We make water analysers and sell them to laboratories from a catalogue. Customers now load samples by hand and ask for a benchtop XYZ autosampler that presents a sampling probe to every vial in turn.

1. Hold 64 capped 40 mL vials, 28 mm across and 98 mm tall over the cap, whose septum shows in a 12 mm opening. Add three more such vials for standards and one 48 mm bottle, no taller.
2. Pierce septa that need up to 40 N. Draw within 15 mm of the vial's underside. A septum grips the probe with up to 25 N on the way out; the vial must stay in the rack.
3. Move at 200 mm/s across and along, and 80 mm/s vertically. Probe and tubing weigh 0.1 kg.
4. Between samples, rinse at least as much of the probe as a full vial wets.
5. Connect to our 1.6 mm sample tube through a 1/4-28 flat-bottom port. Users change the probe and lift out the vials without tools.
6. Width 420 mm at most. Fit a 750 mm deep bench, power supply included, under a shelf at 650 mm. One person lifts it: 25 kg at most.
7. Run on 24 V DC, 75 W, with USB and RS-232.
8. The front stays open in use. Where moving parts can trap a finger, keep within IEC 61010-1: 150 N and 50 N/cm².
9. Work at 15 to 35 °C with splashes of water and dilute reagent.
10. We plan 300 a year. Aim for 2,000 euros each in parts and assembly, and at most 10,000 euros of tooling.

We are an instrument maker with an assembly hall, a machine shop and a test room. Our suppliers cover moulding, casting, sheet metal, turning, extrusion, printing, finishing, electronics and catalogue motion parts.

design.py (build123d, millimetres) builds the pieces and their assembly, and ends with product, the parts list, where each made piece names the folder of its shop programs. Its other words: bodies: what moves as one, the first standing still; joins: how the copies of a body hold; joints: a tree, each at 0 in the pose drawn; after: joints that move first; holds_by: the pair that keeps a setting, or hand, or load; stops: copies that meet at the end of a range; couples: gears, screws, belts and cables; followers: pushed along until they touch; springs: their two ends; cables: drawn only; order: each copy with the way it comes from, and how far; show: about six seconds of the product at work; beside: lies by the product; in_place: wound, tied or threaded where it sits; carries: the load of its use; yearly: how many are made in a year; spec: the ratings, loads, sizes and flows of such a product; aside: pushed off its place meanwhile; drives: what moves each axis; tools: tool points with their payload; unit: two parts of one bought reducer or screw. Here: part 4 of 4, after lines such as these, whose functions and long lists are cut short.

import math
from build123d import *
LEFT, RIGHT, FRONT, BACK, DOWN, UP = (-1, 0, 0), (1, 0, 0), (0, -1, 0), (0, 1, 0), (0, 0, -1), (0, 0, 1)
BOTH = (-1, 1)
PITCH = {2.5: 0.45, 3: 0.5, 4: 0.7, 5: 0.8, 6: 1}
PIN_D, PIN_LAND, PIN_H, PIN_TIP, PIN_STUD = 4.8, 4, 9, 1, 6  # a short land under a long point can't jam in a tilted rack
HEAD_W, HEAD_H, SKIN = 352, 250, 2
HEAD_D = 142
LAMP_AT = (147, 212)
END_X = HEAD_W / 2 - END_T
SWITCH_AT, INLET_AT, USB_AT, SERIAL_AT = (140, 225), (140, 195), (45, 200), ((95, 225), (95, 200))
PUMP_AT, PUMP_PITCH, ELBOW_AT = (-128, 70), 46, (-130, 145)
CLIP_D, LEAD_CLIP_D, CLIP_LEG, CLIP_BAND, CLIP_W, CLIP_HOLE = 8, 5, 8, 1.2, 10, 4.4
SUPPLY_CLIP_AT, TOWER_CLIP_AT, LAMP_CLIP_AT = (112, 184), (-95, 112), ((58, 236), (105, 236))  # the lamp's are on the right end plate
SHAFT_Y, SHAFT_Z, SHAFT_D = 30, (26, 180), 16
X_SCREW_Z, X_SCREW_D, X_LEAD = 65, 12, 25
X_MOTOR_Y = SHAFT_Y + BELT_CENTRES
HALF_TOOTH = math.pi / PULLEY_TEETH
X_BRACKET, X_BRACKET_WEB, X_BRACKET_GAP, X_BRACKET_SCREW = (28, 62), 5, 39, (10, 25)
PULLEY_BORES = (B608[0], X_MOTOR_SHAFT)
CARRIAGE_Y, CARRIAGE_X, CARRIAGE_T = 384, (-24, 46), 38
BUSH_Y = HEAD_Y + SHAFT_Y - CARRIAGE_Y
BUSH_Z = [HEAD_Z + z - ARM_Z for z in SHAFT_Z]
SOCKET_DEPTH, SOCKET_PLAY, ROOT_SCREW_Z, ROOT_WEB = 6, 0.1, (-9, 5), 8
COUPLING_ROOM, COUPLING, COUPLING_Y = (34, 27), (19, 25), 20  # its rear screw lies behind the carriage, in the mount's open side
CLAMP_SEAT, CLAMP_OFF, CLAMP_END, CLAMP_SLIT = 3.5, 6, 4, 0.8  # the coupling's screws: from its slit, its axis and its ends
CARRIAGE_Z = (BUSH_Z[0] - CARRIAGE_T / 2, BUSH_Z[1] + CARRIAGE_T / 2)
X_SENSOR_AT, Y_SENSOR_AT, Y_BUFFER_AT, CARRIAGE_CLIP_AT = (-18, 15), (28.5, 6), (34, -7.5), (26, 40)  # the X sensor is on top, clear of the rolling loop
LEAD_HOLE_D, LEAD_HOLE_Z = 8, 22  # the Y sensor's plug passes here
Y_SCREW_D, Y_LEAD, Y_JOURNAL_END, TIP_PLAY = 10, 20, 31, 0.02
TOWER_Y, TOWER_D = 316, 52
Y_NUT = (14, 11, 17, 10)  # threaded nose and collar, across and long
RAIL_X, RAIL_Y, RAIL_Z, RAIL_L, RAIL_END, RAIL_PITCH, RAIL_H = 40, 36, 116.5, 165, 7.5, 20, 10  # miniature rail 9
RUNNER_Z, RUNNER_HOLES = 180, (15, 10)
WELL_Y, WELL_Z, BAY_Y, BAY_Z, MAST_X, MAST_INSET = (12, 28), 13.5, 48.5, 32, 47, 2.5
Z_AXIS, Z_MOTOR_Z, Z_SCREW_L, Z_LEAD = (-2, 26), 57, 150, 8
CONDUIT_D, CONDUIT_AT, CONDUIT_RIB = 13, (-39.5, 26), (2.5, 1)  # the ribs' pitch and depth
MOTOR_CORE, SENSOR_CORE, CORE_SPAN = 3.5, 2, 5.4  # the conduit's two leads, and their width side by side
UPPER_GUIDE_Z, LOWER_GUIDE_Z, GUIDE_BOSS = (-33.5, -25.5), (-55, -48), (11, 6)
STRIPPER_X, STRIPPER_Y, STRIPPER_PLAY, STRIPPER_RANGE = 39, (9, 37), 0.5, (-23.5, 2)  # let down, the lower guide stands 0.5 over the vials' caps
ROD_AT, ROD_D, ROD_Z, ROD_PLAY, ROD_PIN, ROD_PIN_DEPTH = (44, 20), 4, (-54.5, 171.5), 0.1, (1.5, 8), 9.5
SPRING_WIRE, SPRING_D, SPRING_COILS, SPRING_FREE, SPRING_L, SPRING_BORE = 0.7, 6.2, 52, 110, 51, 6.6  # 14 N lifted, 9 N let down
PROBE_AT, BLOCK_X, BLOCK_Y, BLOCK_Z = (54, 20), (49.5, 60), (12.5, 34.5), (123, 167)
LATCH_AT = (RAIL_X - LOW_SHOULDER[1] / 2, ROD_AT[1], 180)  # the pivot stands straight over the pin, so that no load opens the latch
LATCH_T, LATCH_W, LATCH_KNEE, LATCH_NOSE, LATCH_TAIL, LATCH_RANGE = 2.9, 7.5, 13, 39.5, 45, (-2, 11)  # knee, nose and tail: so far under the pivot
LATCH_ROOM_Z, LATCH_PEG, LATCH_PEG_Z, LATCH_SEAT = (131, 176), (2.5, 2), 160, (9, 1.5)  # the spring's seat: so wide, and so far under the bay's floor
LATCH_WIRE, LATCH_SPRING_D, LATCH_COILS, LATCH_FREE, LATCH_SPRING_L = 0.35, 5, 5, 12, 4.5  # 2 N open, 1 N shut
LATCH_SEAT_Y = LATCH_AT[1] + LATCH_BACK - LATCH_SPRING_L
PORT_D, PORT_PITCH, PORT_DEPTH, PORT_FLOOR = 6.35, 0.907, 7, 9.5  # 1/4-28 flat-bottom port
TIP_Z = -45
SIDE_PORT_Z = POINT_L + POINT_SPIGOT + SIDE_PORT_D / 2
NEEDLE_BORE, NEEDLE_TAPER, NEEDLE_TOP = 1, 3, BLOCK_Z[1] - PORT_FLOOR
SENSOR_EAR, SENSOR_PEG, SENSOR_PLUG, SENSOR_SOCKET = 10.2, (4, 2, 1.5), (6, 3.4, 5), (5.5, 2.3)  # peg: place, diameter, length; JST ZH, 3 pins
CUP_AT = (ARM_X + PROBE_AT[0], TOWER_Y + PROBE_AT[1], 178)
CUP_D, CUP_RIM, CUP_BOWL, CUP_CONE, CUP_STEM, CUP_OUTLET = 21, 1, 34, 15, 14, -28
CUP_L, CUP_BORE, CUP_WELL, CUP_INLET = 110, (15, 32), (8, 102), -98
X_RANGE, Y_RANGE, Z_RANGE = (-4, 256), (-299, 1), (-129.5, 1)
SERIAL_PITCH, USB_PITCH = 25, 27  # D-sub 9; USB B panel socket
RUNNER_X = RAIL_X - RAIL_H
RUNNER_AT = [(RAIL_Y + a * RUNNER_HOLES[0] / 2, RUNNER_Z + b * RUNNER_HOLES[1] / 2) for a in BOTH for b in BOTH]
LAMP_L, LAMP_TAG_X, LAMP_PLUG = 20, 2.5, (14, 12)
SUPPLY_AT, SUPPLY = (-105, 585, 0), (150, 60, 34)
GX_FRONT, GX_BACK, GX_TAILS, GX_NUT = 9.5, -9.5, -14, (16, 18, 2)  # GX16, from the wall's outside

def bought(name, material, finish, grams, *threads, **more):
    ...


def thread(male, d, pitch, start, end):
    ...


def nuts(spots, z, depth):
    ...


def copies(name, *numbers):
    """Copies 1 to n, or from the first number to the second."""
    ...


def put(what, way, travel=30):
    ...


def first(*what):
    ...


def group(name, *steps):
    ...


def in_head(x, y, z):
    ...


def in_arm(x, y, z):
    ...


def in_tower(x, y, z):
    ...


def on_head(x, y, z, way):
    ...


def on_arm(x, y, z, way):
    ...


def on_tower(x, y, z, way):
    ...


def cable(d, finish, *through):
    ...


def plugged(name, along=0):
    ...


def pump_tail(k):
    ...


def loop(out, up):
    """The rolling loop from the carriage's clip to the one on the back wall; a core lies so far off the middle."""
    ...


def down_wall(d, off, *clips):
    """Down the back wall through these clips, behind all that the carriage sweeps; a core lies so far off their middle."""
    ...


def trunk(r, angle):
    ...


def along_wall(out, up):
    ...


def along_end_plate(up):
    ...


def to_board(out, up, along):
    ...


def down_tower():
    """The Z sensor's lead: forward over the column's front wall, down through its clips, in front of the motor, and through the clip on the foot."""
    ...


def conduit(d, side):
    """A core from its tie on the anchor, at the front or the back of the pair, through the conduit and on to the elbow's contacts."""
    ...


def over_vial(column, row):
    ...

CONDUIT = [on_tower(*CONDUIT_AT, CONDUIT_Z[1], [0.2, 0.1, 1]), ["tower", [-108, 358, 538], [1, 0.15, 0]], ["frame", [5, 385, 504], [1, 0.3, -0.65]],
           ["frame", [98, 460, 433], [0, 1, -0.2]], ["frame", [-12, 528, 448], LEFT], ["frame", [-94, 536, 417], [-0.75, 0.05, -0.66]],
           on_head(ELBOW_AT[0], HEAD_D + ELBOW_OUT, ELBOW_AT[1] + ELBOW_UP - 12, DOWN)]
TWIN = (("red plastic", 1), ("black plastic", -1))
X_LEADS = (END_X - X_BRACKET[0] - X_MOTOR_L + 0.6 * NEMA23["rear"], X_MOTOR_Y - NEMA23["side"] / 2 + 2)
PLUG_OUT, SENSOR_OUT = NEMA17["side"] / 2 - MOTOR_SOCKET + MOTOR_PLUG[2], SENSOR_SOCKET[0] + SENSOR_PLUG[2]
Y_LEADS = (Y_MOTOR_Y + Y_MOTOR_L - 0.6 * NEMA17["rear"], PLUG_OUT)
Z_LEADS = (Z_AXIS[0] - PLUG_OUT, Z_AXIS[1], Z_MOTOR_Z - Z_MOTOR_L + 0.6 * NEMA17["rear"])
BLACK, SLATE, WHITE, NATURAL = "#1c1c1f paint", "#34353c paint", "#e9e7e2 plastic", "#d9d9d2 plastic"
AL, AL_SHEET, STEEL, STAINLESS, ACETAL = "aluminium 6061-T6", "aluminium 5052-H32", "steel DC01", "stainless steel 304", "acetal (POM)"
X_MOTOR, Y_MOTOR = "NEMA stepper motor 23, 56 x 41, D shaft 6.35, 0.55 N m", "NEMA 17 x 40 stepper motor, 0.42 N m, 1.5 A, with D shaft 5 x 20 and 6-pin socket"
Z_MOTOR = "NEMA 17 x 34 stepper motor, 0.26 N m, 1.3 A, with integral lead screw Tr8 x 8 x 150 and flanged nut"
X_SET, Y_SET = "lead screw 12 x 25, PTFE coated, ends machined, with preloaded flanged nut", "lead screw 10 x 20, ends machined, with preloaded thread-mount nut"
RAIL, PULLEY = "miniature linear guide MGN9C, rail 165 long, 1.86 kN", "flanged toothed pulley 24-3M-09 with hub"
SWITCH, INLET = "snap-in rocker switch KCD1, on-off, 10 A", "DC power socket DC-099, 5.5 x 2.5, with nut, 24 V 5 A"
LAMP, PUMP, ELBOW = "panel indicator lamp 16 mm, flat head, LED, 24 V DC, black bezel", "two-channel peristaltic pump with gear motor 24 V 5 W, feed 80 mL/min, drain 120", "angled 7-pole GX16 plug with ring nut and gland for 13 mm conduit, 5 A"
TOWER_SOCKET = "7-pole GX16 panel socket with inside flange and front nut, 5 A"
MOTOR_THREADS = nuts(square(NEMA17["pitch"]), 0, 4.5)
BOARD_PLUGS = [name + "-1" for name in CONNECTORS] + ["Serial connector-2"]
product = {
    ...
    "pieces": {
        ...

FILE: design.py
        "Jack screw": bought("D-sub jack screw, M3 x 6 stud, 4-40 socket", "brass", "nickel", 0.9, thread(True, 3, PITCH[3], (0, 0, 0), (0, 0, -6))),
        "Foot": bought("rubber foot 20 x 10 with moulded-in washer, screw hole M4, 9 kg", "rubber", "black rubber", 3.4),
        "Y buffer": bought("stop buffer 15 x 15 with M4 stud, urethane rubber 90 Shore A", "rubber", "black rubber", 5, thread(True, 4, PITCH[4], (0, 0, 0), (0, 0, -13))),
        "Ball bush": bought("linear ball bush 16 x 28 x 70, long, 1230 N", "bearing steel", "ground steel", 145),
        "X wave washer": bought("wave spring washer for bearing 608, 21.6 x 17.8 x 0.3, 30 N", "spring steel", "bright steel", 0.3, flexible=True),
        "Y wave washer": bought("crest-to-crest wave spring 12.6 x 10 x 0.2, free 6, 15 N at 3, 5 N/mm", "spring steel", "bright steel", 0.4),
        "X lead screw": bought(X_SET, STAINLESS, "blackened steel", 260),
        "X nut": bought(X_SET, ACETAL, "black plastic", 14),
        "Y lead screw": bought(Y_SET, STAINLESS, "stainless steel", 200),
        "Y nut": bought(Y_SET, ACETAL, "black plastic", 3.5, thread(True, Y_NUT[0], 1, (0, 0, 0), (0, 0, -Y_NUT[1]))),
        "Y coupling": bought("clamp beam coupling 19 x 25, bores 5 and 6", "aluminium 7075-T6", "aluminium", 14,
                             *[thread(False, 2.5, PITCH[2.5], (CLAMP_SLIT / 2, -CLAMP_OFF, z), (7, -CLAMP_OFF, z)) for z in (CLAMP_END, COUPLING[1] - CLAMP_END)]),
        **{name: bought(f"{PULLEY}, bored {d}", "aluminium 6061", "aluminium", grams, thread(False, 4, 0.7, (d / 2, 0, 3.75), (8, 0, 3.75)), thread(False, 4, 0.7, (0, d / 2, 3.75), (0, 8, 3.75)))
           for name, d, grams in zip(("Pulley", "Motor pulley"), PULLEY_BORES, (14.3, 15.3))},
        "X belt": bought("timing belt round-tooth 3 mm, 9 wide, endless, 225 long, 75 teeth", "rubber", "black rubber", 4.4, flexible=True),
        "X motor caps": bought(X_MOTOR, "die-cast aluminium", "aluminium", 106),
        "X motor stator": bought(X_MOTOR, "laminated steel", "black paint", 338),
        "X motor shaft": bought(X_MOTOR, "stainless steel 303", "ground steel", 5.9),
        "Y motor caps": bought(Y_MOTOR, "die-cast aluminium", "aluminium", 53, *MOTOR_THREADS),
        "Y motor stator": bought(Y_MOTOR, "laminated steel", "black paint", 223),
        "Y motor shaft": bought(Y_MOTOR, "stainless steel 303", "ground steel", 4.1),
        "Z motor caps": bought(Z_MOTOR, "die-cast aluminium", "aluminium", 54, *MOTOR_THREADS),
        "Z motor stator": bought(Z_MOTOR, "laminated steel", "black paint", 160),
        "Z lead screw": bought(Z_MOTOR, STAINLESS, "rolled steel", 51),
        "Z nut": bought(Z_MOTOR, "brass", "brass", 14),
        "Z rail": bought(RAIL, "bearing steel", "ground steel", 63),
        "Z runner": bought(RAIL, "bearing steel", "ground steel", 16, *nuts([(z - RUNNER_Z, y - RAIL_Y) for y, z in RUNNER_AT], RAIL_H, 3)),
        "Home sensor": bought("slotted optical sensor 5 V, 5 mm slot, with locating peg and 3-pin socket", "PC", "black plastic", 1.2),
        "Sensor plug": bought("JST ZH 3-pin keyed plug", "PA6", "white plastic", 0.1),
        "Motor plug": bought("JST PH 6-pin keyed plug, 2 A", "PA6", "white plastic", 0.4),
        "Lamp plug": bought("2-pole keyed push-on plug for a 16 mm panel fitting", "PA6", "black plastic", 2),
        "Probe fitting": bought("PEEK finger-tight fitting 1/4-28 with ferrule for 1.6 mm tube", "PEEK", "#c8aa80 plastic", 1, thread(True, PORT_D, PORT_PITCH, (0, 0, 0), (0, 0, -PORT_DEPTH))),
        "Cup elbow": bought("PP elbow fitting, M5 taper thread, for 3 mm hose", "PP", NATURAL, 0.8, thread(True, 5, PITCH[5], (0, 0, 1), (0, 0, -3.5))),
        "Rinse pump head": bought(PUMP, "PPS", "black plastic", 70),
        "Rinse pump motor": bought(PUMP, "steel", "zinc steel", 170),
        "Status lamp": bought(LAMP, "aluminium", "#232328 paint", 8, thread(True, 16, 1, (0, 0, 0), (0, 0, -LAMP_L))),
        "Status lamp lens": bought(LAMP, "PC", "#2c3236 plastic", 0.3),
        "Status lamp nut": bought(LAMP, "brass", "nickel", 2.5, thread(False, 16, 1, (0, 0, -SKIN), (0, 0, -SKIN - 3))),
        "Power switch": bought(SWITCH, "pa66", "black plastic", 3),
        "Power switch rocker": bought(SWITCH, "pa66", "black plastic", 1),
        "Supply socket": bought(INLET, "pa6, glass-filled", "black plastic", 2.6, thread(True, 12, 1, (0, 0, 0), (0, 0, -14))),
        "Supply socket nut": bought(INLET, "brass", "nickel", 2, thread(False, 12, 1, (0, 0, -SKIN), (0, 0, -SKIN - 4.3))),
        "Supply plug": bought("DC plug 5.5 x 2.5, moulded on its lead, 24 V 5 A", "PVC", "black plastic", 6),
        "Desk supply": bought("desk power supply, enclosed, 24 V 5 A 120 W, fused", "PC", "black plastic", 450),
        "Serial socket": bought("D-sub 9 panel socket with M3 inserts and lead", "steel", "nickel", 9, *nuts([(s * SERIAL_PITCH / 2, 0) for s in BOTH], 0, 4)),
        "USB socket": bought("USB B panel socket with M3 inserts and lead", "PVC", "black plastic", 10, *nuts([(s * USB_PITCH / 2, 0) for s in BOTH], 0, 6)),
        "Tower socket": bought(TOWER_SOCKET, "zinc alloy, nickel plated", "nickel", 11.6, thread(True, 16, 1, (0, 0, -SKIN), (0, 0, GX_FRONT))),
        "Tower socket nut": bought(TOWER_SOCKET, "brass, nickel plated", "nickel", 1.4, thread(False, 16, 1, (0, 0, -SKIN), (0, 0, -SKIN - GX_NUT[2]))),
        "Conduit elbow": bought(ELBOW, "PA6", "black plastic", 12),
        "Conduit elbow nut": bought(ELBOW, "zinc alloy, nickel plated", "nickel", 5.8, thread(False, 16, 1, (0, 0, 2.5), (0, 0, GX_FRONT + 1))),
        "Conduit": bought("corrugated conduit 13 x 10", "PA6", "#3a3c42 plastic", 6),
        **{name: bought("cable tie 4.8 x 200, nylon, 220 N", "PA6", "black plastic", 0.6, flexible=True) for name in ("Conduit tie", "Anchor tie")},
        "Lead tie": bought("cable tie 2.5 x 100, nylon, 80 N", "PA6", "black plastic", 0.1, flexible=True),
        "Tower clip": bought("nylon cable clamp, R type, for 2 mm, M3", "PA6", "black plastic", 0.1),
        "Lead clip": bought("nylon cable clamp, R type, for 5 mm, M4", "PA6", "black plastic", 0.6),
        "Cable clip": bought("nylon cable clamp, R type, for 8 mm, M4", "PA6", "black plastic", 0.8),
    },
    "bodies": {
        "frame": ["Base pan-1"],
        "rocker": ["Power switch rocker-1"],
        "x motor rotor": ["X motor shaft-1", "Motor pulley-1", *copies("Pulley set screw", 3, 4)],
        "x screw": ["X lead screw-1", *copies("X bearing inner", 2), "X circlip-1", "Pulley spacer-1", "Pulley-1", *copies("Pulley set screw", 2)],
        "arm": ["X carriage-1", *copies("Ball bush", 2), *copies("Bush set screw", 2), "X nut-1", *copies("X nut screw", 4), *copies("Home sensor", 2), *copies("Sensor screw", 2), "Y buffer-1",
                "Arm channel-1", *copies("Arm root screw", 4), *copies("Slide bar", 2), *copies("Slide bar screw", 12), "End cap-1", *copies("End cap screw", 2), "Y root bearing outer-1",
                "Y tip bearing outer-1", "Y wave washer-1", "Stop ring-1", "Y motor mount-1", *copies("Y mount screw", 2), "Y motor caps-1", "Y motor stator-1", *copies("Y motor screw", 4),
                "Cable clip-2", "Clip screw-2", *copies("Sensor plug", 2), "Motor plug-1"],
        "y screw": ["Y lead screw-1", "Y root bearing inner-1", "Bearing spacer-1", "Y circlip-1", "Y tip bearing inner-1", "Y coupling-1", *copies("Coupling screw", 2), "Y motor shaft-1"],
        "tower": ["Tower foot-1", "Nut carrier-1", "Y nut-1", "Nut set screw-1", "Carrier screw-1", "Tower column-1", *copies("Column screw", 4), "Z rail-1", *copies("Rail screw", 8), "Z motor bracket-1",
                  *copies("Z bracket screw", 3), "Z motor caps-1", "Z motor stator-1", *copies("Z motor screw", 4), *copies("Stop ring", 2, 3), "Home flag-2", *copies("Flag screw", 3, 4),
                  "Home sensor-3", "Z sensor washer-1", "Z sensor screw-1", "Guide strip-1", *copies("Strip screw", 4), "Upper guide-1", *copies("Upper guide screw", 2), "Stripper spring-1",
                  "Foot band-1", *copies("Band screw", 2), "Tower cover-1", *copies("Tower cover screw", 2), "Tower cap-1", *copies("Tower cap screw", 2), *copies("Cap clinch nut", 2),
                  *copies("Cover clinch nut", 2), *copies("Cap side screw", 2), "Conduit holder-1", *copies("Holder screw", 2), "Conduit-1", "Conduit tie-1", "Conduit anchor-1",
                  *copies("Anchor screw", 2), "Anchor tie-1", *copies("Gib", 3), *copies("Gib screw", 6), *copies("Dowel", 4), "Sensor plug-3", "Motor plug-2",
                  *copies("Foot insert", 4), *copies("Column insert", 4), *copies("Column sleeve", 4), *copies("Column washer", 4), "Rail spine-1", *copies("Spine screw", 4), "Latch screw-1",
                  "Latch spring-1", *copies("Tower clip", 4), *copies("Tower clip screw", 4), "Lead tie-1"],
        "stripper": ["Lower guide-1", "Lifter rod-1", *copies("Rod pin", 2), "Latch pin-1", "Guide pin-1"],
        "latch": ["Stripper latch-1"],
        "z screw": ["Z lead screw-1"],
        "probe": ["Z slider-1", "Z runner-1", *copies("Runner screw", 4), "Z nut-1", *copies("Z nut screw", 4), "Probe block-1", *copies("Probe block screw", 2), "Probe hub-1", "Probe sleeve-1",
                  "Probe needle-1", "Probe point-1", "Probe fitting-1"],
    },
    "joins": [
        *[[nut, "Bottom cover-1", "press"] for nut in copies("Base clinch nut", 10)],
        *[[nut, "Inner shield-1", "press"] for nut in copies("Shield clinch nut", 5)],
        *[[nut, "Chassis-1", "press"] for nut in copies("Pump clinch nut", 4) + copies("Board standoff", 6) + copies("Clip clinch nut", 6)],
        *[[nut, "Tower cap-1", "press"] for nut in copies("Cap clinch nut", 2)],
        *[[nut, "Tower cover-1", "press"] for nut in copies("Cover clinch nut", 2)],
        *[[dowel, "Tower foot-1", "press"] for dowel in copies("Dowel", 2)], *[[dowel, "Tower column-1", "press"] for dowel in copies("Dowel", 3, 4)],
        *[[bush, f"Tower {host.lower()}-1", "press"] for host in ("Foot", "Column") for bush in copies(f"{host} insert", 4)],  # set hot
        *[[pin, "Lifter rod-1", "press"] for pin in (*copies("Rod pin", 2), "Latch pin-1")], ["Rod pin-1", "Lower guide-1", "press"], ["Guide pin-1", "Lower guide-1", "press"],
        *[[plug, sensor, "press"] for plug, sensor in zip(copies("Sensor plug", 3), copies("Home sensor", 3))],  # these plugs hold by friction and pull out by hand
        ["Motor plug-1", "Y motor caps-1", "press"], ["Motor plug-2", "Z motor caps-1", "press"], ["Lamp plug-1", "Status lamp-1", "press"],
        *[[plug, "Main board-1", "solder"] for plug in BOARD_PLUGS],
        ["X bearing inner-1", "X lead screw-1", "press"],  # the right one slides on, between spacer and circlip
        ["Y root bearing inner-1", "Y lead screw-1", "press"],  # the tip's slides on, and the wave spring holds it to its shoulder
        ["X bearing outer-2", "Bearing cap-1", "press"], ["Y root bearing outer-1", "X carriage-1", "press"],
        ["Y coupling-1", "Y lead screw-1", "clamp"], ["Y coupling-1", "Y motor shaft-1", "clamp"],
        ["X bumper-1", "Left end plate-1", "glue"], ["X bumper-2", "Right end plate-1", "glue"],
        ["Stop ring-1", "End cap-1", "glue"], ["Stop ring-2", "Z motor caps-1", "glue"], ["Stop ring-3", "Tower cap-1", "glue"],
        ["Probe needle-1", "Probe sleeve-1", "weld"], ["Probe needle-1", "Probe point-1", "weld"],  # by laser, all round, without filler; then the top is ground flat, the point sharp, and all passivated
        ["Rinse cup-1", "Cup bracket-1", "weld"], ["Weir tube-1", "Rinse cup-1", "press"],  # hot gas; the tube pulls out for cleaning
        ["Power switch-1", "Chassis-1", "snap"], ["Supply plug-1", "Supply socket-1", "press"],  # the socket's contact spring holds the plug, which pulls out by hand
        ["Rack floor-1", "Base pan-1", "rests"],
        ["Conduit tie-1", "Conduit holder-1", "tie"], ["Conduit tie-1", "Conduit-1", "tie"], ["Anchor tie-1", "Conduit anchor-1", "tie"], ["Anchor tie-1", "Conduit-1", "tie"],
        ["Lead tie-1", "Conduit anchor-1", "tie"],
        ["Status lamp lens-1", "Status lamp-1", "glue"],  # as sold
    ],

    "joints": [
        {"name": "x", "type": "slide", "on": "frame", "moves": "arm", "at": in_arm(0, BUSH_Y, BUSH_Z[1]), "axis": RIGHT, "range": X_RANGE},
        {"name": "y", "type": "slide", "on": "arm", "moves": "tower", "at": in_tower(0, TOWER_D / 2, 0), "axis": BACK, "range": Y_RANGE},
        {"name": "z", "type": "slide", "on": "tower", "moves": "probe", "at": in_tower(RUNNER_X, RAIL_Y, RUNNER_Z), "axis": UP, "range": Z_RANGE},
        {"name": "stripper", "type": "slide", "on": "tower", "moves": "stripper", "at": in_tower(*ROD_AT, WELL_Z), "axis": UP, "range": STRIPPER_RANGE},
        {"name": "latch", "type": "hinge", "on": "tower", "moves": "latch", "at": in_tower(*LATCH_AT), "axis": RIGHT, "range": LATCH_RANGE, "after": {"z": Z_RANGE[0] / 2}},
        {"name": "x screw", "type": "hinge", "on": "frame", "moves": "x screw", "at": in_head(0, SHAFT_Y, X_SCREW_Z), "axis": RIGHT},
        {"name": "x motor rotor", "type": "hinge", "on": "frame", "moves": "x motor rotor", "at": in_head(END_X - X_BRACKET[0], X_MOTOR_Y, X_SCREW_Z), "axis": RIGHT},
        {"name": "y screw", "type": "hinge", "on": "arm", "moves": "y screw", "at": in_arm(0, SOCKET_DEPTH, 0), "axis": BACK},
        {"name": "z screw", "type": "hinge", "on": "tower", "moves": "z screw", "at": in_tower(*Z_AXIS, Z_MOTOR_Z), "axis": UP},
        {"name": "power", "type": "hinge", "on": "frame", "moves": "rocker", "at": in_head(SWITCH_AT[0], HEAD_D + 1, SWITCH_AT[1]), "axis": DOWN, "range": [0, 20],
         "holds_by": ["Power switch rocker-1", "Power switch-1"]},
    ],
    "stops": [
        {"joint": "x", "at": X_RANGE[0], "between": ["X carriage-1", "X bumper-1"]}, {"joint": "x", "at": X_RANGE[1], "between": ["X carriage-1", "X bumper-2"]},
        {"joint": "y", "at": Y_RANGE[0], "between": ["Nut carrier-1", "Stop ring-1"]}, {"joint": "y", "at": Y_RANGE[1], "between": ["Tower column-1", "Y buffer-1"]},
        {"joint": "z", "at": Z_RANGE[0], "between": ["Z slider-1", "Stop ring-2"]}, {"joint": "z", "at": Z_RANGE[1], "between": ["Z nut screw-1", "Stop ring-3"]},
        {"joint": "stripper", "at": STRIPPER_RANGE[0], "between": ["Rod pin-2", "Tower column-1"]}, {"joint": "stripper", "at": STRIPPER_RANGE[1], "between": ["Lower guide-1", "Guide strip-1"]},
        {"joint": "latch", "at": LATCH_RANGE[0], "between": ["Stripper latch-1", "Tower column-1"]}, {"joint": "latch", "at": LATCH_RANGE[1], "between": ["Stripper latch-1", "Latch pin-1"]},
    ],
    "followers": [{"joint": "stripper", "between": ["Latch pin-1", "Probe block-1"], "toward": -1}, {"joint": "latch", "between": ["Stripper latch-1", "Probe block-1"], "toward": 1}],
    "springs": [{"copy": "Stripper spring-1", "from": ["stripper", in_tower(*ROD_AT, LOWER_GUIDE_Z[1])], "to": ["tower", in_tower(*ROD_AT, LOWER_GUIDE_Z[1] + SPRING_L)]},
                {"copy": "Latch spring-1", "from": ["tower", in_tower(LATCH_AT[0], LATCH_SEAT_Y, LATCH_PEG_Z)], "to": ["latch", in_tower(LATCH_AT[0], LATCH_SEAT_Y + LATCH_SPRING_L, LATCH_PEG_Z)]}],
    "couples": [
        {"follows": "x screw", "drive": "x", "ratio": -360 / X_LEAD, "between": ["X lead screw-1", "X nut-1"], "unit": True},
        {"follows": "x motor rotor", "drive": "x screw", "between": ["Motor pulley-1", "Pulley-1"], "belt": "X belt-1"},
        {"follows": "y screw", "drive": "y", "ratio": -360 / Y_LEAD, "between": ["Y lead screw-1", "Y nut-1"], "unit": True},
        {"follows": "z screw", "drive": "z", "ratio": -360 / Z_LEAD, "between": ["Z lead screw-1", "Z nut-1"], "unit": True},
    ],
    "drives": [  # thrust from 40% of the holding torque at speed and 80% at a crawl, through screws of 60% (Z: 40%) efficiency, X and Y at four fifths of their full current; Z pierces at a crawl
        {"joint": "x", "by": ["X motor stator-1", "X motor shaft-1"], "rated": 26, "peak": 53, "speed": 200, "brake": False},
        {"joint": "y", "by": ["Y motor stator-1", "Y motor shaft-1"], "rated": 25, "peak": 50, "speed": 200, "brake": False},
        {"joint": "z", "by": ["Z motor stator-1", "Z lead screw-1"], "rated": 32, "peak": 60, "speed": 80, "brake": False},
    ],
    "tools": [{"on": "Probe point-1", "at": in_tower(*PROBE_AT, TIP_Z), "payload_kg": 0.1}],
    # Supply rails: 24 V 5 A from the desk supply, through the DC socket and the rocker switch (which cuts all drives) to J1 and the board's 4 A fuse;
    # 5 V 0.5 A from the board's step-down converter, for the controller, the RS-232 driver and the sensors.
    # X motor, set to 1.5 A of its 1.9: driver U2, J2.  Y motor, set to 1.2 A of its 1.5: driver U3, J3 pins 1-4, in the carriage loop.  Z motor, 1.3 A: driver U4, J4 pins 1-4, by the tower socket and the conduit.
    # X and Y home sensors: J3 pins 5-8, in the carriage loop.  Z home sensor: J4 pins 5-7, by the tower socket and the conduit.
    # Each harness is made up on the bench with a plug at every end, and no board plug has to pass a hole.
    # Rinse pump, 0.2 A: switch Q1, J5.  Status lamp: switch Q2, J6.  RS-232 ports: J7 and J8.  USB: J9.  Open-loop steppers: no brakes or encoders.
    # The drivers halve the current at rest and report a stall, which stops all axes; without power, the Z motor's detent torque holds the probe,
    # or lets it sink with the stripper to that one's stop, where both are still clear of the vials.
    "cables": [
        cable(CONDUIT_D, "#3a3c42 plastic", *CONDUIT),
        cable(5, "black rubber", ["frame", [SUPPLY_AT[0] - SUPPLY[0] / 2, SUPPLY_AT[1], SUPPLY[2] / 2], LEFT], ["frame", [-255, 560, 24], [-1, -0.2, 0.2]], ["frame", [-303, 545, 68], UP],
              ["frame", [-265, 545, 100], RIGHT], ["frame", [-212, 530, 42], [0.1, -0.2, -1]], ["frame", [-242, 520, 7], LEFT], ["frame", [-272, 526, 40], UP], ["frame", [-225, 536, 88], [1, 0.2, 0]],
              ["frame", [-150, 560, 52], [1, 0.2, -0.2]], ["frame", [40, 590, 50], RIGHT], ["frame", [140, 590, 200], UP], on_head(INLET_AT[0], HEAD_D + 34, INLET_AT[1], FRONT)),
        cable(2, "red plastic", on_head(INLET_AT[0], HEAD_D - 18.5, INLET_AT[1], FRONT), on_head(133, 108, 210, UP), on_head(SWITCH_AT[0], HEAD_D - 20, SWITCH_AT[1], BACK)),
        cable(2, "red plastic", on_head(SWITCH_AT[0] + 7, HEAD_D - 20, SWITCH_AT[1], FRONT), on_head(148, 111, 212, DOWN), on_head(146, 116, 185, (-0.3, 0.5, -1)), *along_wall(1.2, 1.1), *trunk(2.9, 30),
              plugged("supply", 2)),
        cable(2, "black plastic", on_head(INLET_AT[0], HEAD_D - 18.5, INLET_AT[1] + 4, FRONT), on_head(137, 114, 189, (-0.3, 0, -1)), *along_wall(1.2, -1.1), *trunk(2.9, 150), plugged("supply", -2)),
        cable(4, "black plastic", on_head(X_LEADS[0], X_LEADS[1], X_SCREW_Z, FRONT), on_head(X_LEADS[0] - 15, X_LEADS[1] - 15, X_SCREW_Z, LEFT), on_head(38, 100, 62, (-0.4, 1, -0.2)), plugged("x motor")),
        cable(CLIP_D, "black plastic", *loop(0, 0)),
        cable(4, "black plastic", on_arm(0, *Y_LEADS, UP), on_arm(16, Y_LEADS[0] - 2, 39, (1, -0.2, 0)), on_arm(43, 62, 47, (0, -1, 0.3)), *loop(1.6, 0), *to_board(1.6, 0, 0)),
        cable(2, "grey plastic", on_arm(X_SENSOR_AT[0] + SENSOR_OUT, X_SENSOR_AT[1], CARRIAGE_Z[1] + SENSOR_SOCKET[1], RIGHT), on_arm(4, 30, CARRIAGE_Z[1] + 4, BACK),
              on_arm(11, CARRIAGE_T + 3.6, 75, (0.8, 0, -1)), on_arm(32, CARRIAGE_T + 3.6, 69, RIGHT), on_arm(40, CARRIAGE_T + 3.6, 61.5, DOWN), *loop(-1.6, 1.3), *to_board(-1.6, 1.3, 6)),
        cable(2, "grey plastic", on_arm(Y_SENSOR_AT[0], -SENSOR_SOCKET[1], Y_SENSOR_AT[1] + SENSOR_OUT, UP), on_arm(Y_SENSOR_AT[0], 4, LEAD_HOLE_Z + 1, BACK), on_arm(Y_SENSOR_AT[0], CARRIAGE_T, LEAD_HOLE_Z, BACK),
              on_arm(35, CARRIAGE_T + 8, 30, (0.6, 0, 1)), on_arm(41, CARRIAGE_T + 5, 42, UP), *loop(-1.6, -1.3), *to_board(-1.6, -1.3, -6)),
        cable(MOTOR_CORE, "black plastic", on_tower(*Z_LEADS, LEFT), on_tower(-33.7, Z_LEADS[1] + 0.5, Z_LEADS[2] - 0.9, LEFT), *conduit(MOTOR_CORE, 1)),
        cable(SENSOR_CORE, "grey plastic", *down_tower(), *conduit(SENSOR_CORE, -1)),
        cable(4.5, "black plastic", on_head(ELBOW_AT[0], HEAD_D + GX_TAILS, ELBOW_AT[1], FRONT), on_head(-114, 114, 143, (1, 0, -0.2)), *down_wall(LEAD_CLIP_D, (0, 0), TOWER_CLIP_AT), plugged("tower")),
        *[cable(1.4, colour, on_head(PUMP_AT[0] + 11, HEAD_D - 50, PUMP_AT[1] + 4 * k, FRONT), on_head(-104, 81, 66 + k, (1, 0, -0.4)), on_head(-67 + k, 112, 46, (0, 1, -0.4)), plugged("pump", k))
          for colour, k in TWIN],
        *[cable(1.4, colour, on_head(LAMP_AT[0] + k * LAMP_TAG_X, LAMP_L + LAMP_PLUG[1], LAMP_AT[1], BACK), *along_end_plate(-k), on_head(160, 124 - k, 205, DOWN), on_head(145, 133, 174 - k, LEFT),
                *along_wall(-1, -k), *trunk(1.5 + 1.5 * k, 270), on_head(68 + k, 105, 45, (0, -1, -0.3)), plugged("lamp", k)) for colour, k in TWIN],
        cable(3, "grey plastic", on_head(SERIAL_AT[0][0], HEAD_D - 12, SERIAL_AT[0][1], FRONT), on_head(90, 116, 212, (-0.4, 0, -1)), on_head(74, 124, 184, (-0.2, 0.4, -1)), *trunk(2.4, 90),
              on_head(58, 105, 42, (-0.3, -1, -0.2)), plugged("serial 1")),
        cable(3, "grey plastic", on_head(SERIAL_AT[1][0], HEAD_D - 12, SERIAL_AT[1][1], FRONT), on_head(88, 118, 189, (-0.6, 0, -1)), *trunk(2.4, 330), on_head(52, 103, 47, (-0.5, -1, -0.2)), plugged("serial 2")),
        cable(3, "black plastic", on_head(USB_AT[0], HEAD_D - 26, USB_AT[1], FRONT), on_head(54, 106, 192, (0.7, 0, -1)), *trunk(2.4, 210), on_head(38, 102, 52, (-1, -0.8, -0.2)), plugged("usb")),
        # Rinse water goes in at the cup's foot and is drawn off at its bowl; the pump's two other tails take the user's hoses.
        cable(5, "clear", ["frame", [CUP_AT[0] - CUP_STEM / 2 - 6.5, CUP_AT[1] + 13, CUP_AT[2] + CUP_INLET], BACK], ["frame", [-106, 470, 84], BACK], pump_tail(0)),
        cable(5, "clear", ["frame", [CUP_AT[0] - CUP_D / 2 - 6.5, CUP_AT[1] + 9.2, CUP_AT[2] + CUP_OUTLET - 9.2], [0, 1, -1]], ["frame", [-112, 400, 108], BACK], ["frame", [-138, 495, 112], BACK], pump_tail(3)),
    ],
    "order": [
        group("x carriage", first("X carriage-1"), put(copies("Ball bush", 2), RIGHT, 75), put(copies("Bush set screw", 2), BACK), put("X nut-1", RIGHT, 70), put(copies("X nut screw", 4), RIGHT, 50),
              put(["Y root bearing outer-1", "Y root bearing inner-1"], FRONT), put("Home sensor-1", UP), put("Sensor screw-1", UP), put("Sensor plug-1", RIGHT, 60),
              put("Home sensor-2", FRONT), put("Sensor screw-2", FRONT), put("Sensor plug-2", UP, 80),
              put("Y buffer-1", FRONT), put("Arm channel-1", FRONT), put(copies("Arm root screw", 4), BACK, 50),
              put("Slide bar-1", LEFT), put(copies("Slide bar screw", 6), LEFT), put("Slide bar-2", RIGHT), put(copies("Slide bar screw", 7, 12), RIGHT),
              put("Y lead screw-1", FRONT, 420), put("Bearing spacer-1", BACK), put("Y circlip-1", BACK), put("Y coupling-1", BACK), put("Coupling screw-1", LEFT),
              group("y motor", first("Y motor caps-1", "Y motor stator-1", "Y motor shaft-1"), put("Y motor mount-1", FRONT), put(copies("Y motor screw", 4), FRONT)),
              put("@y motor", BACK), put(copies("Y mount screw", 2), BACK, 70), put("Coupling screw-2", LEFT), put("Motor plug-1", UP), put("Cable clip-2", BACK), put("Clip screw-2", BACK)),
        group("left end", first("Left end plate-1"), put("X bumper-1", RIGHT), put("Home flag-1", RIGHT), put(copies("Flag screw", 2), RIGHT)),
        group("right end", first("Right end plate-1"), put("X bumper-2", LEFT), put(copies("Lead clip", 3, 4), LEFT), put(copies("Clip screw", 8, 9), LEFT),
              group("x motor", first("X motor caps-1", "X motor stator-1", "X motor shaft-1"), put("Motor pulley-1", RIGHT), put("Pulley set screw-3", DOWN), put("Pulley set screw-4", BACK),
                    put("X motor bracket-1", RIGHT), put(copies("X motor screw", 4), LEFT, 70)),
              put("@x motor", LEFT), put(copies("Tension screw", 4), RIGHT)),
        group("bearing cap", first("Bearing cap-1"), put(["X bearing outer-2", "X bearing inner-2"], LEFT)),
        group("chassis", first("Chassis-1"), put(copies("Board standoff", 6), DOWN), put(copies("Pump clinch nut", 4), FRONT), put(copies("Clip clinch nut", 6), BACK),
              group("board", first("Main board-1"), put(BOARD_PLUGS, UP)), put("@board", UP), put(copies("Board screw", 6), UP),
              put(["Power switch-1", "Power switch rocker-1"], BACK), put("Supply socket-1", BACK), put("Supply socket nut-1", FRONT), put(["Serial socket-1", "Serial socket-2", "USB socket-1"], FRONT),
              put(copies("Jack screw", 4), BACK), put(copies("Socket screw", 2), BACK),
              put(["Rinse pump head-1", "Rinse pump motor-1"], BACK, 60), put(copies("Pump screw", 4), BACK), put("Tower socket-1", FRONT), put("Tower socket nut-1", BACK),
              put(["Cable clip-1", *copies("Cable clip", 3, 5), *copies("Lead clip", 2)], FRONT), put(["Clip screw-1", *copies("Clip screw", 3, 7)], FRONT),
              group("shield", first("Inner shield-1"), put(copies("Shield clinch nut", 5), UP)), put("@shield", UP), put(copies("Shield screw", 5), DOWN)),
        group("lower cover", group("cup", first("Cup bracket-1"), put("Rinse cup-1", FRONT), put(copies("Cup elbow", 2), LEFT), put("Weir tube-1", UP, 45)),
              first("Lower cover-1"), put("@cup", FRONT), put(copies("Cup screw", 2), BACK)),
        group("upper cover", first("Upper cover-1"), put(["Status lamp-1", "Status lamp lens-1"], FRONT), put("Status lamp nut-1", BACK), put("Lamp plug-1", BACK)),
        group("head", first("@left end"), put(copies("Guide shaft", 2), RIGHT), put(copies("Shaft screw", 2), LEFT), put("@x carriage", RIGHT, 350), put("X lead screw-1", RIGHT, 360),
              put(["X bearing outer-1", "X bearing inner-1"], LEFT), put("Pulley-1", RIGHT, 40), put("Pulley set screw-1", (0, math.cos(HALF_TOOTH), math.sin(HALF_TOOTH)), 12),
              put("Pulley set screw-2", (0, -math.sin(HALF_TOOTH), math.cos(HALF_TOOTH)), 12), {"put": ["@chassis"], "path": [[0, 0, -3], [0, 150, 0]]},
              put("@right end", RIGHT, 100), put(copies("Shaft screw", 3, 4), RIGHT), {"put": ["X belt-1"], "in_place": "threaded"},  # through the plate's window, with the motor slid forward
              put("Pulley spacer-1", RIGHT), put("@bearing cap", RIGHT), put(copies("Bearing cap screw", 3), RIGHT), put("X circlip-1", RIGHT),
              put(["Chassis screw-%d" % k for k in (1, 2, 3, 6, 7, 8)], BACK), put(["Chassis screw-%d" % k for k in (4, 5, 9, 10)], DOWN),
              put(copies("Post", 2), DOWN), put(copies("Post screw", 3), LEFT), put(copies("Post screw", 4, 6), RIGHT),
              {"put": ["@lower cover"], "path": [[0, 0, -4], [0, -420, 0]]}, put(["Lower cover screw-1", "Lower cover screw-3"], FRONT), put(["Lower cover screw-2", "Lower cover screw-4"], DOWN),
              put("@upper cover", UP, 130), put(["Upper cover screw-1", "Upper cover screw-4"], FRONT), put(["Upper cover screw-%d" % k for k in (2, 3, 5, 6)], UP),
              put("X wave washer-1", LEFT), put("Side cover-1", LEFT), put(copies("Side cover screw", 4), LEFT), put("Side cover-2", RIGHT), put(copies("Side cover screw", 5, 8), RIGHT)),
        group("tower", first("Tower column-1"), put(copies("Column insert", 4), LEFT), put("Rail spine-1", LEFT), put(copies("Spine screw", 4), RIGHT),
              group("latch", first("Stripper latch-1"), put("Latch spring-1", FRONT)), put("@latch", LEFT), put("Latch screw-1", LEFT),
              put(["Z rail-1", "Z runner-1"], LEFT), put(copies("Rail screw", 7), LEFT),
              {**put("Rail screw-8", LEFT), "aside": {"Z runner-1": [0, 0, -40]}}, put("Home sensor-3", LEFT), put("Z sensor washer-1", LEFT), put("Z sensor screw-1", LEFT), put("Sensor plug-3", UP),
              put(copies("Tower clip", 3), LEFT), put(copies("Tower clip screw", 3), LEFT),
              put("Z slider-1", LEFT), put(copies("Runner screw", 4), LEFT, 50), group("block", first("Probe block-1"), put("Probe hub-1", DOWN)), put("@block", RIGHT), put(copies("Probe block screw", 2), LEFT, 50),
              put(copies("Dowel", 3, 4), LEFT), put("Z motor bracket-1", LEFT), put(copies("Z bracket screw", 3), LEFT, 60), put(["Z motor caps-1", "Z motor stator-1", "Z lead screw-1"], DOWN, 250), put(copies("Z motor screw", 4), UP),
              put("Stop ring-2", UP, 100), put("Z nut-1", UP), put(copies("Z nut screw", 4), UP), put("Motor plug-2", LEFT),
              group("foot", first("Tower foot-1"), put(copies("Foot insert", 4), RIGHT), put("Nut carrier-1", UP, 40), put("Carrier screw-1", FRONT), put("Y nut-1", BACK, 50), put("Nut set screw-1", UP),
                    put(copies("Dowel", 2), RIGHT), put("Conduit anchor-1", UP), put(copies("Anchor screw", 2), UP)),
              put("@foot", LEFT, 80), put(copies("Column sleeve", 4), RIGHT), put(copies("Column washer", 4), RIGHT), put(copies("Column screw", 4), RIGHT),
              put("Tower clip-4", UP), put("Tower clip screw-4", UP), {"put": ["Lead tie-1"], "in_place": "tied"},
              put("Guide strip-1", RIGHT), put(copies("Strip screw", 4), RIGHT), put("Upper guide-1", RIGHT), put(copies("Upper guide screw", 2), RIGHT),
              group("stripper", first("Lower guide-1"), put("Lifter rod-1", UP), put("Rod pin-1", LEFT), put("Guide pin-1", UP), put("Stripper spring-1", UP, 230)),
              put("@stripper", DOWN, 230), put(["Rod pin-2", "Latch pin-1"], RIGHT),
              put("Home flag-2", BACK), put(copies("Flag screw", 3, 4), BACK),
              group("cover", first("Tower cover-1"), put(copies("Cover clinch nut", 2), RIGHT)), put("@cover", LEFT, 80), put(copies("Tower cover screw", 2), BACK),
              group("cap", first("Tower cap-1"), put(copies("Cap clinch nut", 2), DOWN), put("Stop ring-3", DOWN), put("Conduit holder-1", UP), put(copies("Holder screw", 2), UP)),
              put("@cap", UP), put(copies("Tower cap screw", 2), UP), put(copies("Cap side screw", 2), LEFT),
              put("Conduit-1", UP, 200), {"put": ["Anchor tie-1"], "in_place": "tied"}, {"put": ["Conduit tie-1"], "in_place": "tied"}, put("Foot band-1", LEFT, 80), put(copies("Band screw", 2), BACK)),
        group("probe", first("Probe needle-1"), put("Probe sleeve-1", UP), put("Probe point-1", DOWN)),
        group("end cap", first("End cap-1"), put("Y wave washer-1", BACK), put(["Y tip bearing outer-1", "Y tip bearing inner-1"], BACK), put("Stop ring-1", BACK)),
        group("bottom", first("Bottom cover-1"), put(copies("Base clinch nut", 3), RIGHT), put(copies("Base clinch nut", 4, 6), LEFT), put(copies("Base clinch nut", 7, 10), UP),
              put(copies("Foot", 4), DOWN), put(copies("Foot screw", 4), DOWN)),
        group("rack", first("Rack floor-1"), put(copies("Rack post", 4), UP), put("Middle plate-1", UP), put(copies("Rack post", 5, 8), UP), put("Top plate-1", UP), put(copies("Rack screw", 4), UP)),
        first("Base pan-1"), put(copies("Rack pin", 2), UP), put(copies("Rack pin nut", 2), DOWN, 60), put("@head", UP), put("Post beam-1", DOWN, 60), put(copies("Post bolt", 4), DOWN, 70),
        put("@bottom", DOWN), put(copies("Bottom cover screw", 3), LEFT), put(copies("Bottom cover screw", 4, 6), RIGHT),
        put("@tower", FRONT, 400),
        put(copies("Gib", 3), FRONT, 400), put(copies("Gib screw", 4), DOWN), put(copies("Gib screw", 5, 6), LEFT),
        put("@end cap", FRONT), put("End cap screw-1", LEFT), put("End cap screw-2", RIGHT), put(["Conduit elbow-1", "Conduit elbow nut-1"], BACK),
        put("@probe", UP, 260), put("Probe fitting-1", UP, 70),  # and so the user changes a probe, without tools
        {"put": ["@rack"], "path": [[0, 0, PIN_H + 2], [0, -400, 0]]}, put("Desk supply-1", UP), put("Supply plug-1", BACK),
    ],
    "show": [
        {"move": over_vial(7, 0), "seconds": 1.6}, {"move": {"z": -125}, "seconds": 1.6}, {"move": {"z": 0}, "seconds": 1.6},
        {"move": {"x": 0, "y": 0}, "seconds": 1.6}, {"move": {"z": -128}, "seconds": 1.6}, {"move": {"z": 0}, "seconds": 1.6},
    ],
    "beside": ["Desk supply-1"],
    "carries": [{"on": ["Rack floor-1"], "newtons": 43}],  # 64 full vials
    "spec": {"grams": 19500, "volts": 24, "watts": 75,
             "loads": [{"on": "Probe point-1", "newtons": 40, "way": UP, "at": in_tower(*PROBE_AT, TIP_Z)}],  # piercing a septum
             "flows": [{"of": "water", "bar": 0.5, "in": in_tower(PROBE_AT[0], PROBE_AT[1] + NEEDLE_BORE / 2, TIP_Z + SIDE_PORT_Z), "out": in_tower(*PROBE_AT, BLOCK_Z[1] + 12), "bore": 0.8}]},  # the sample, up the probe
}
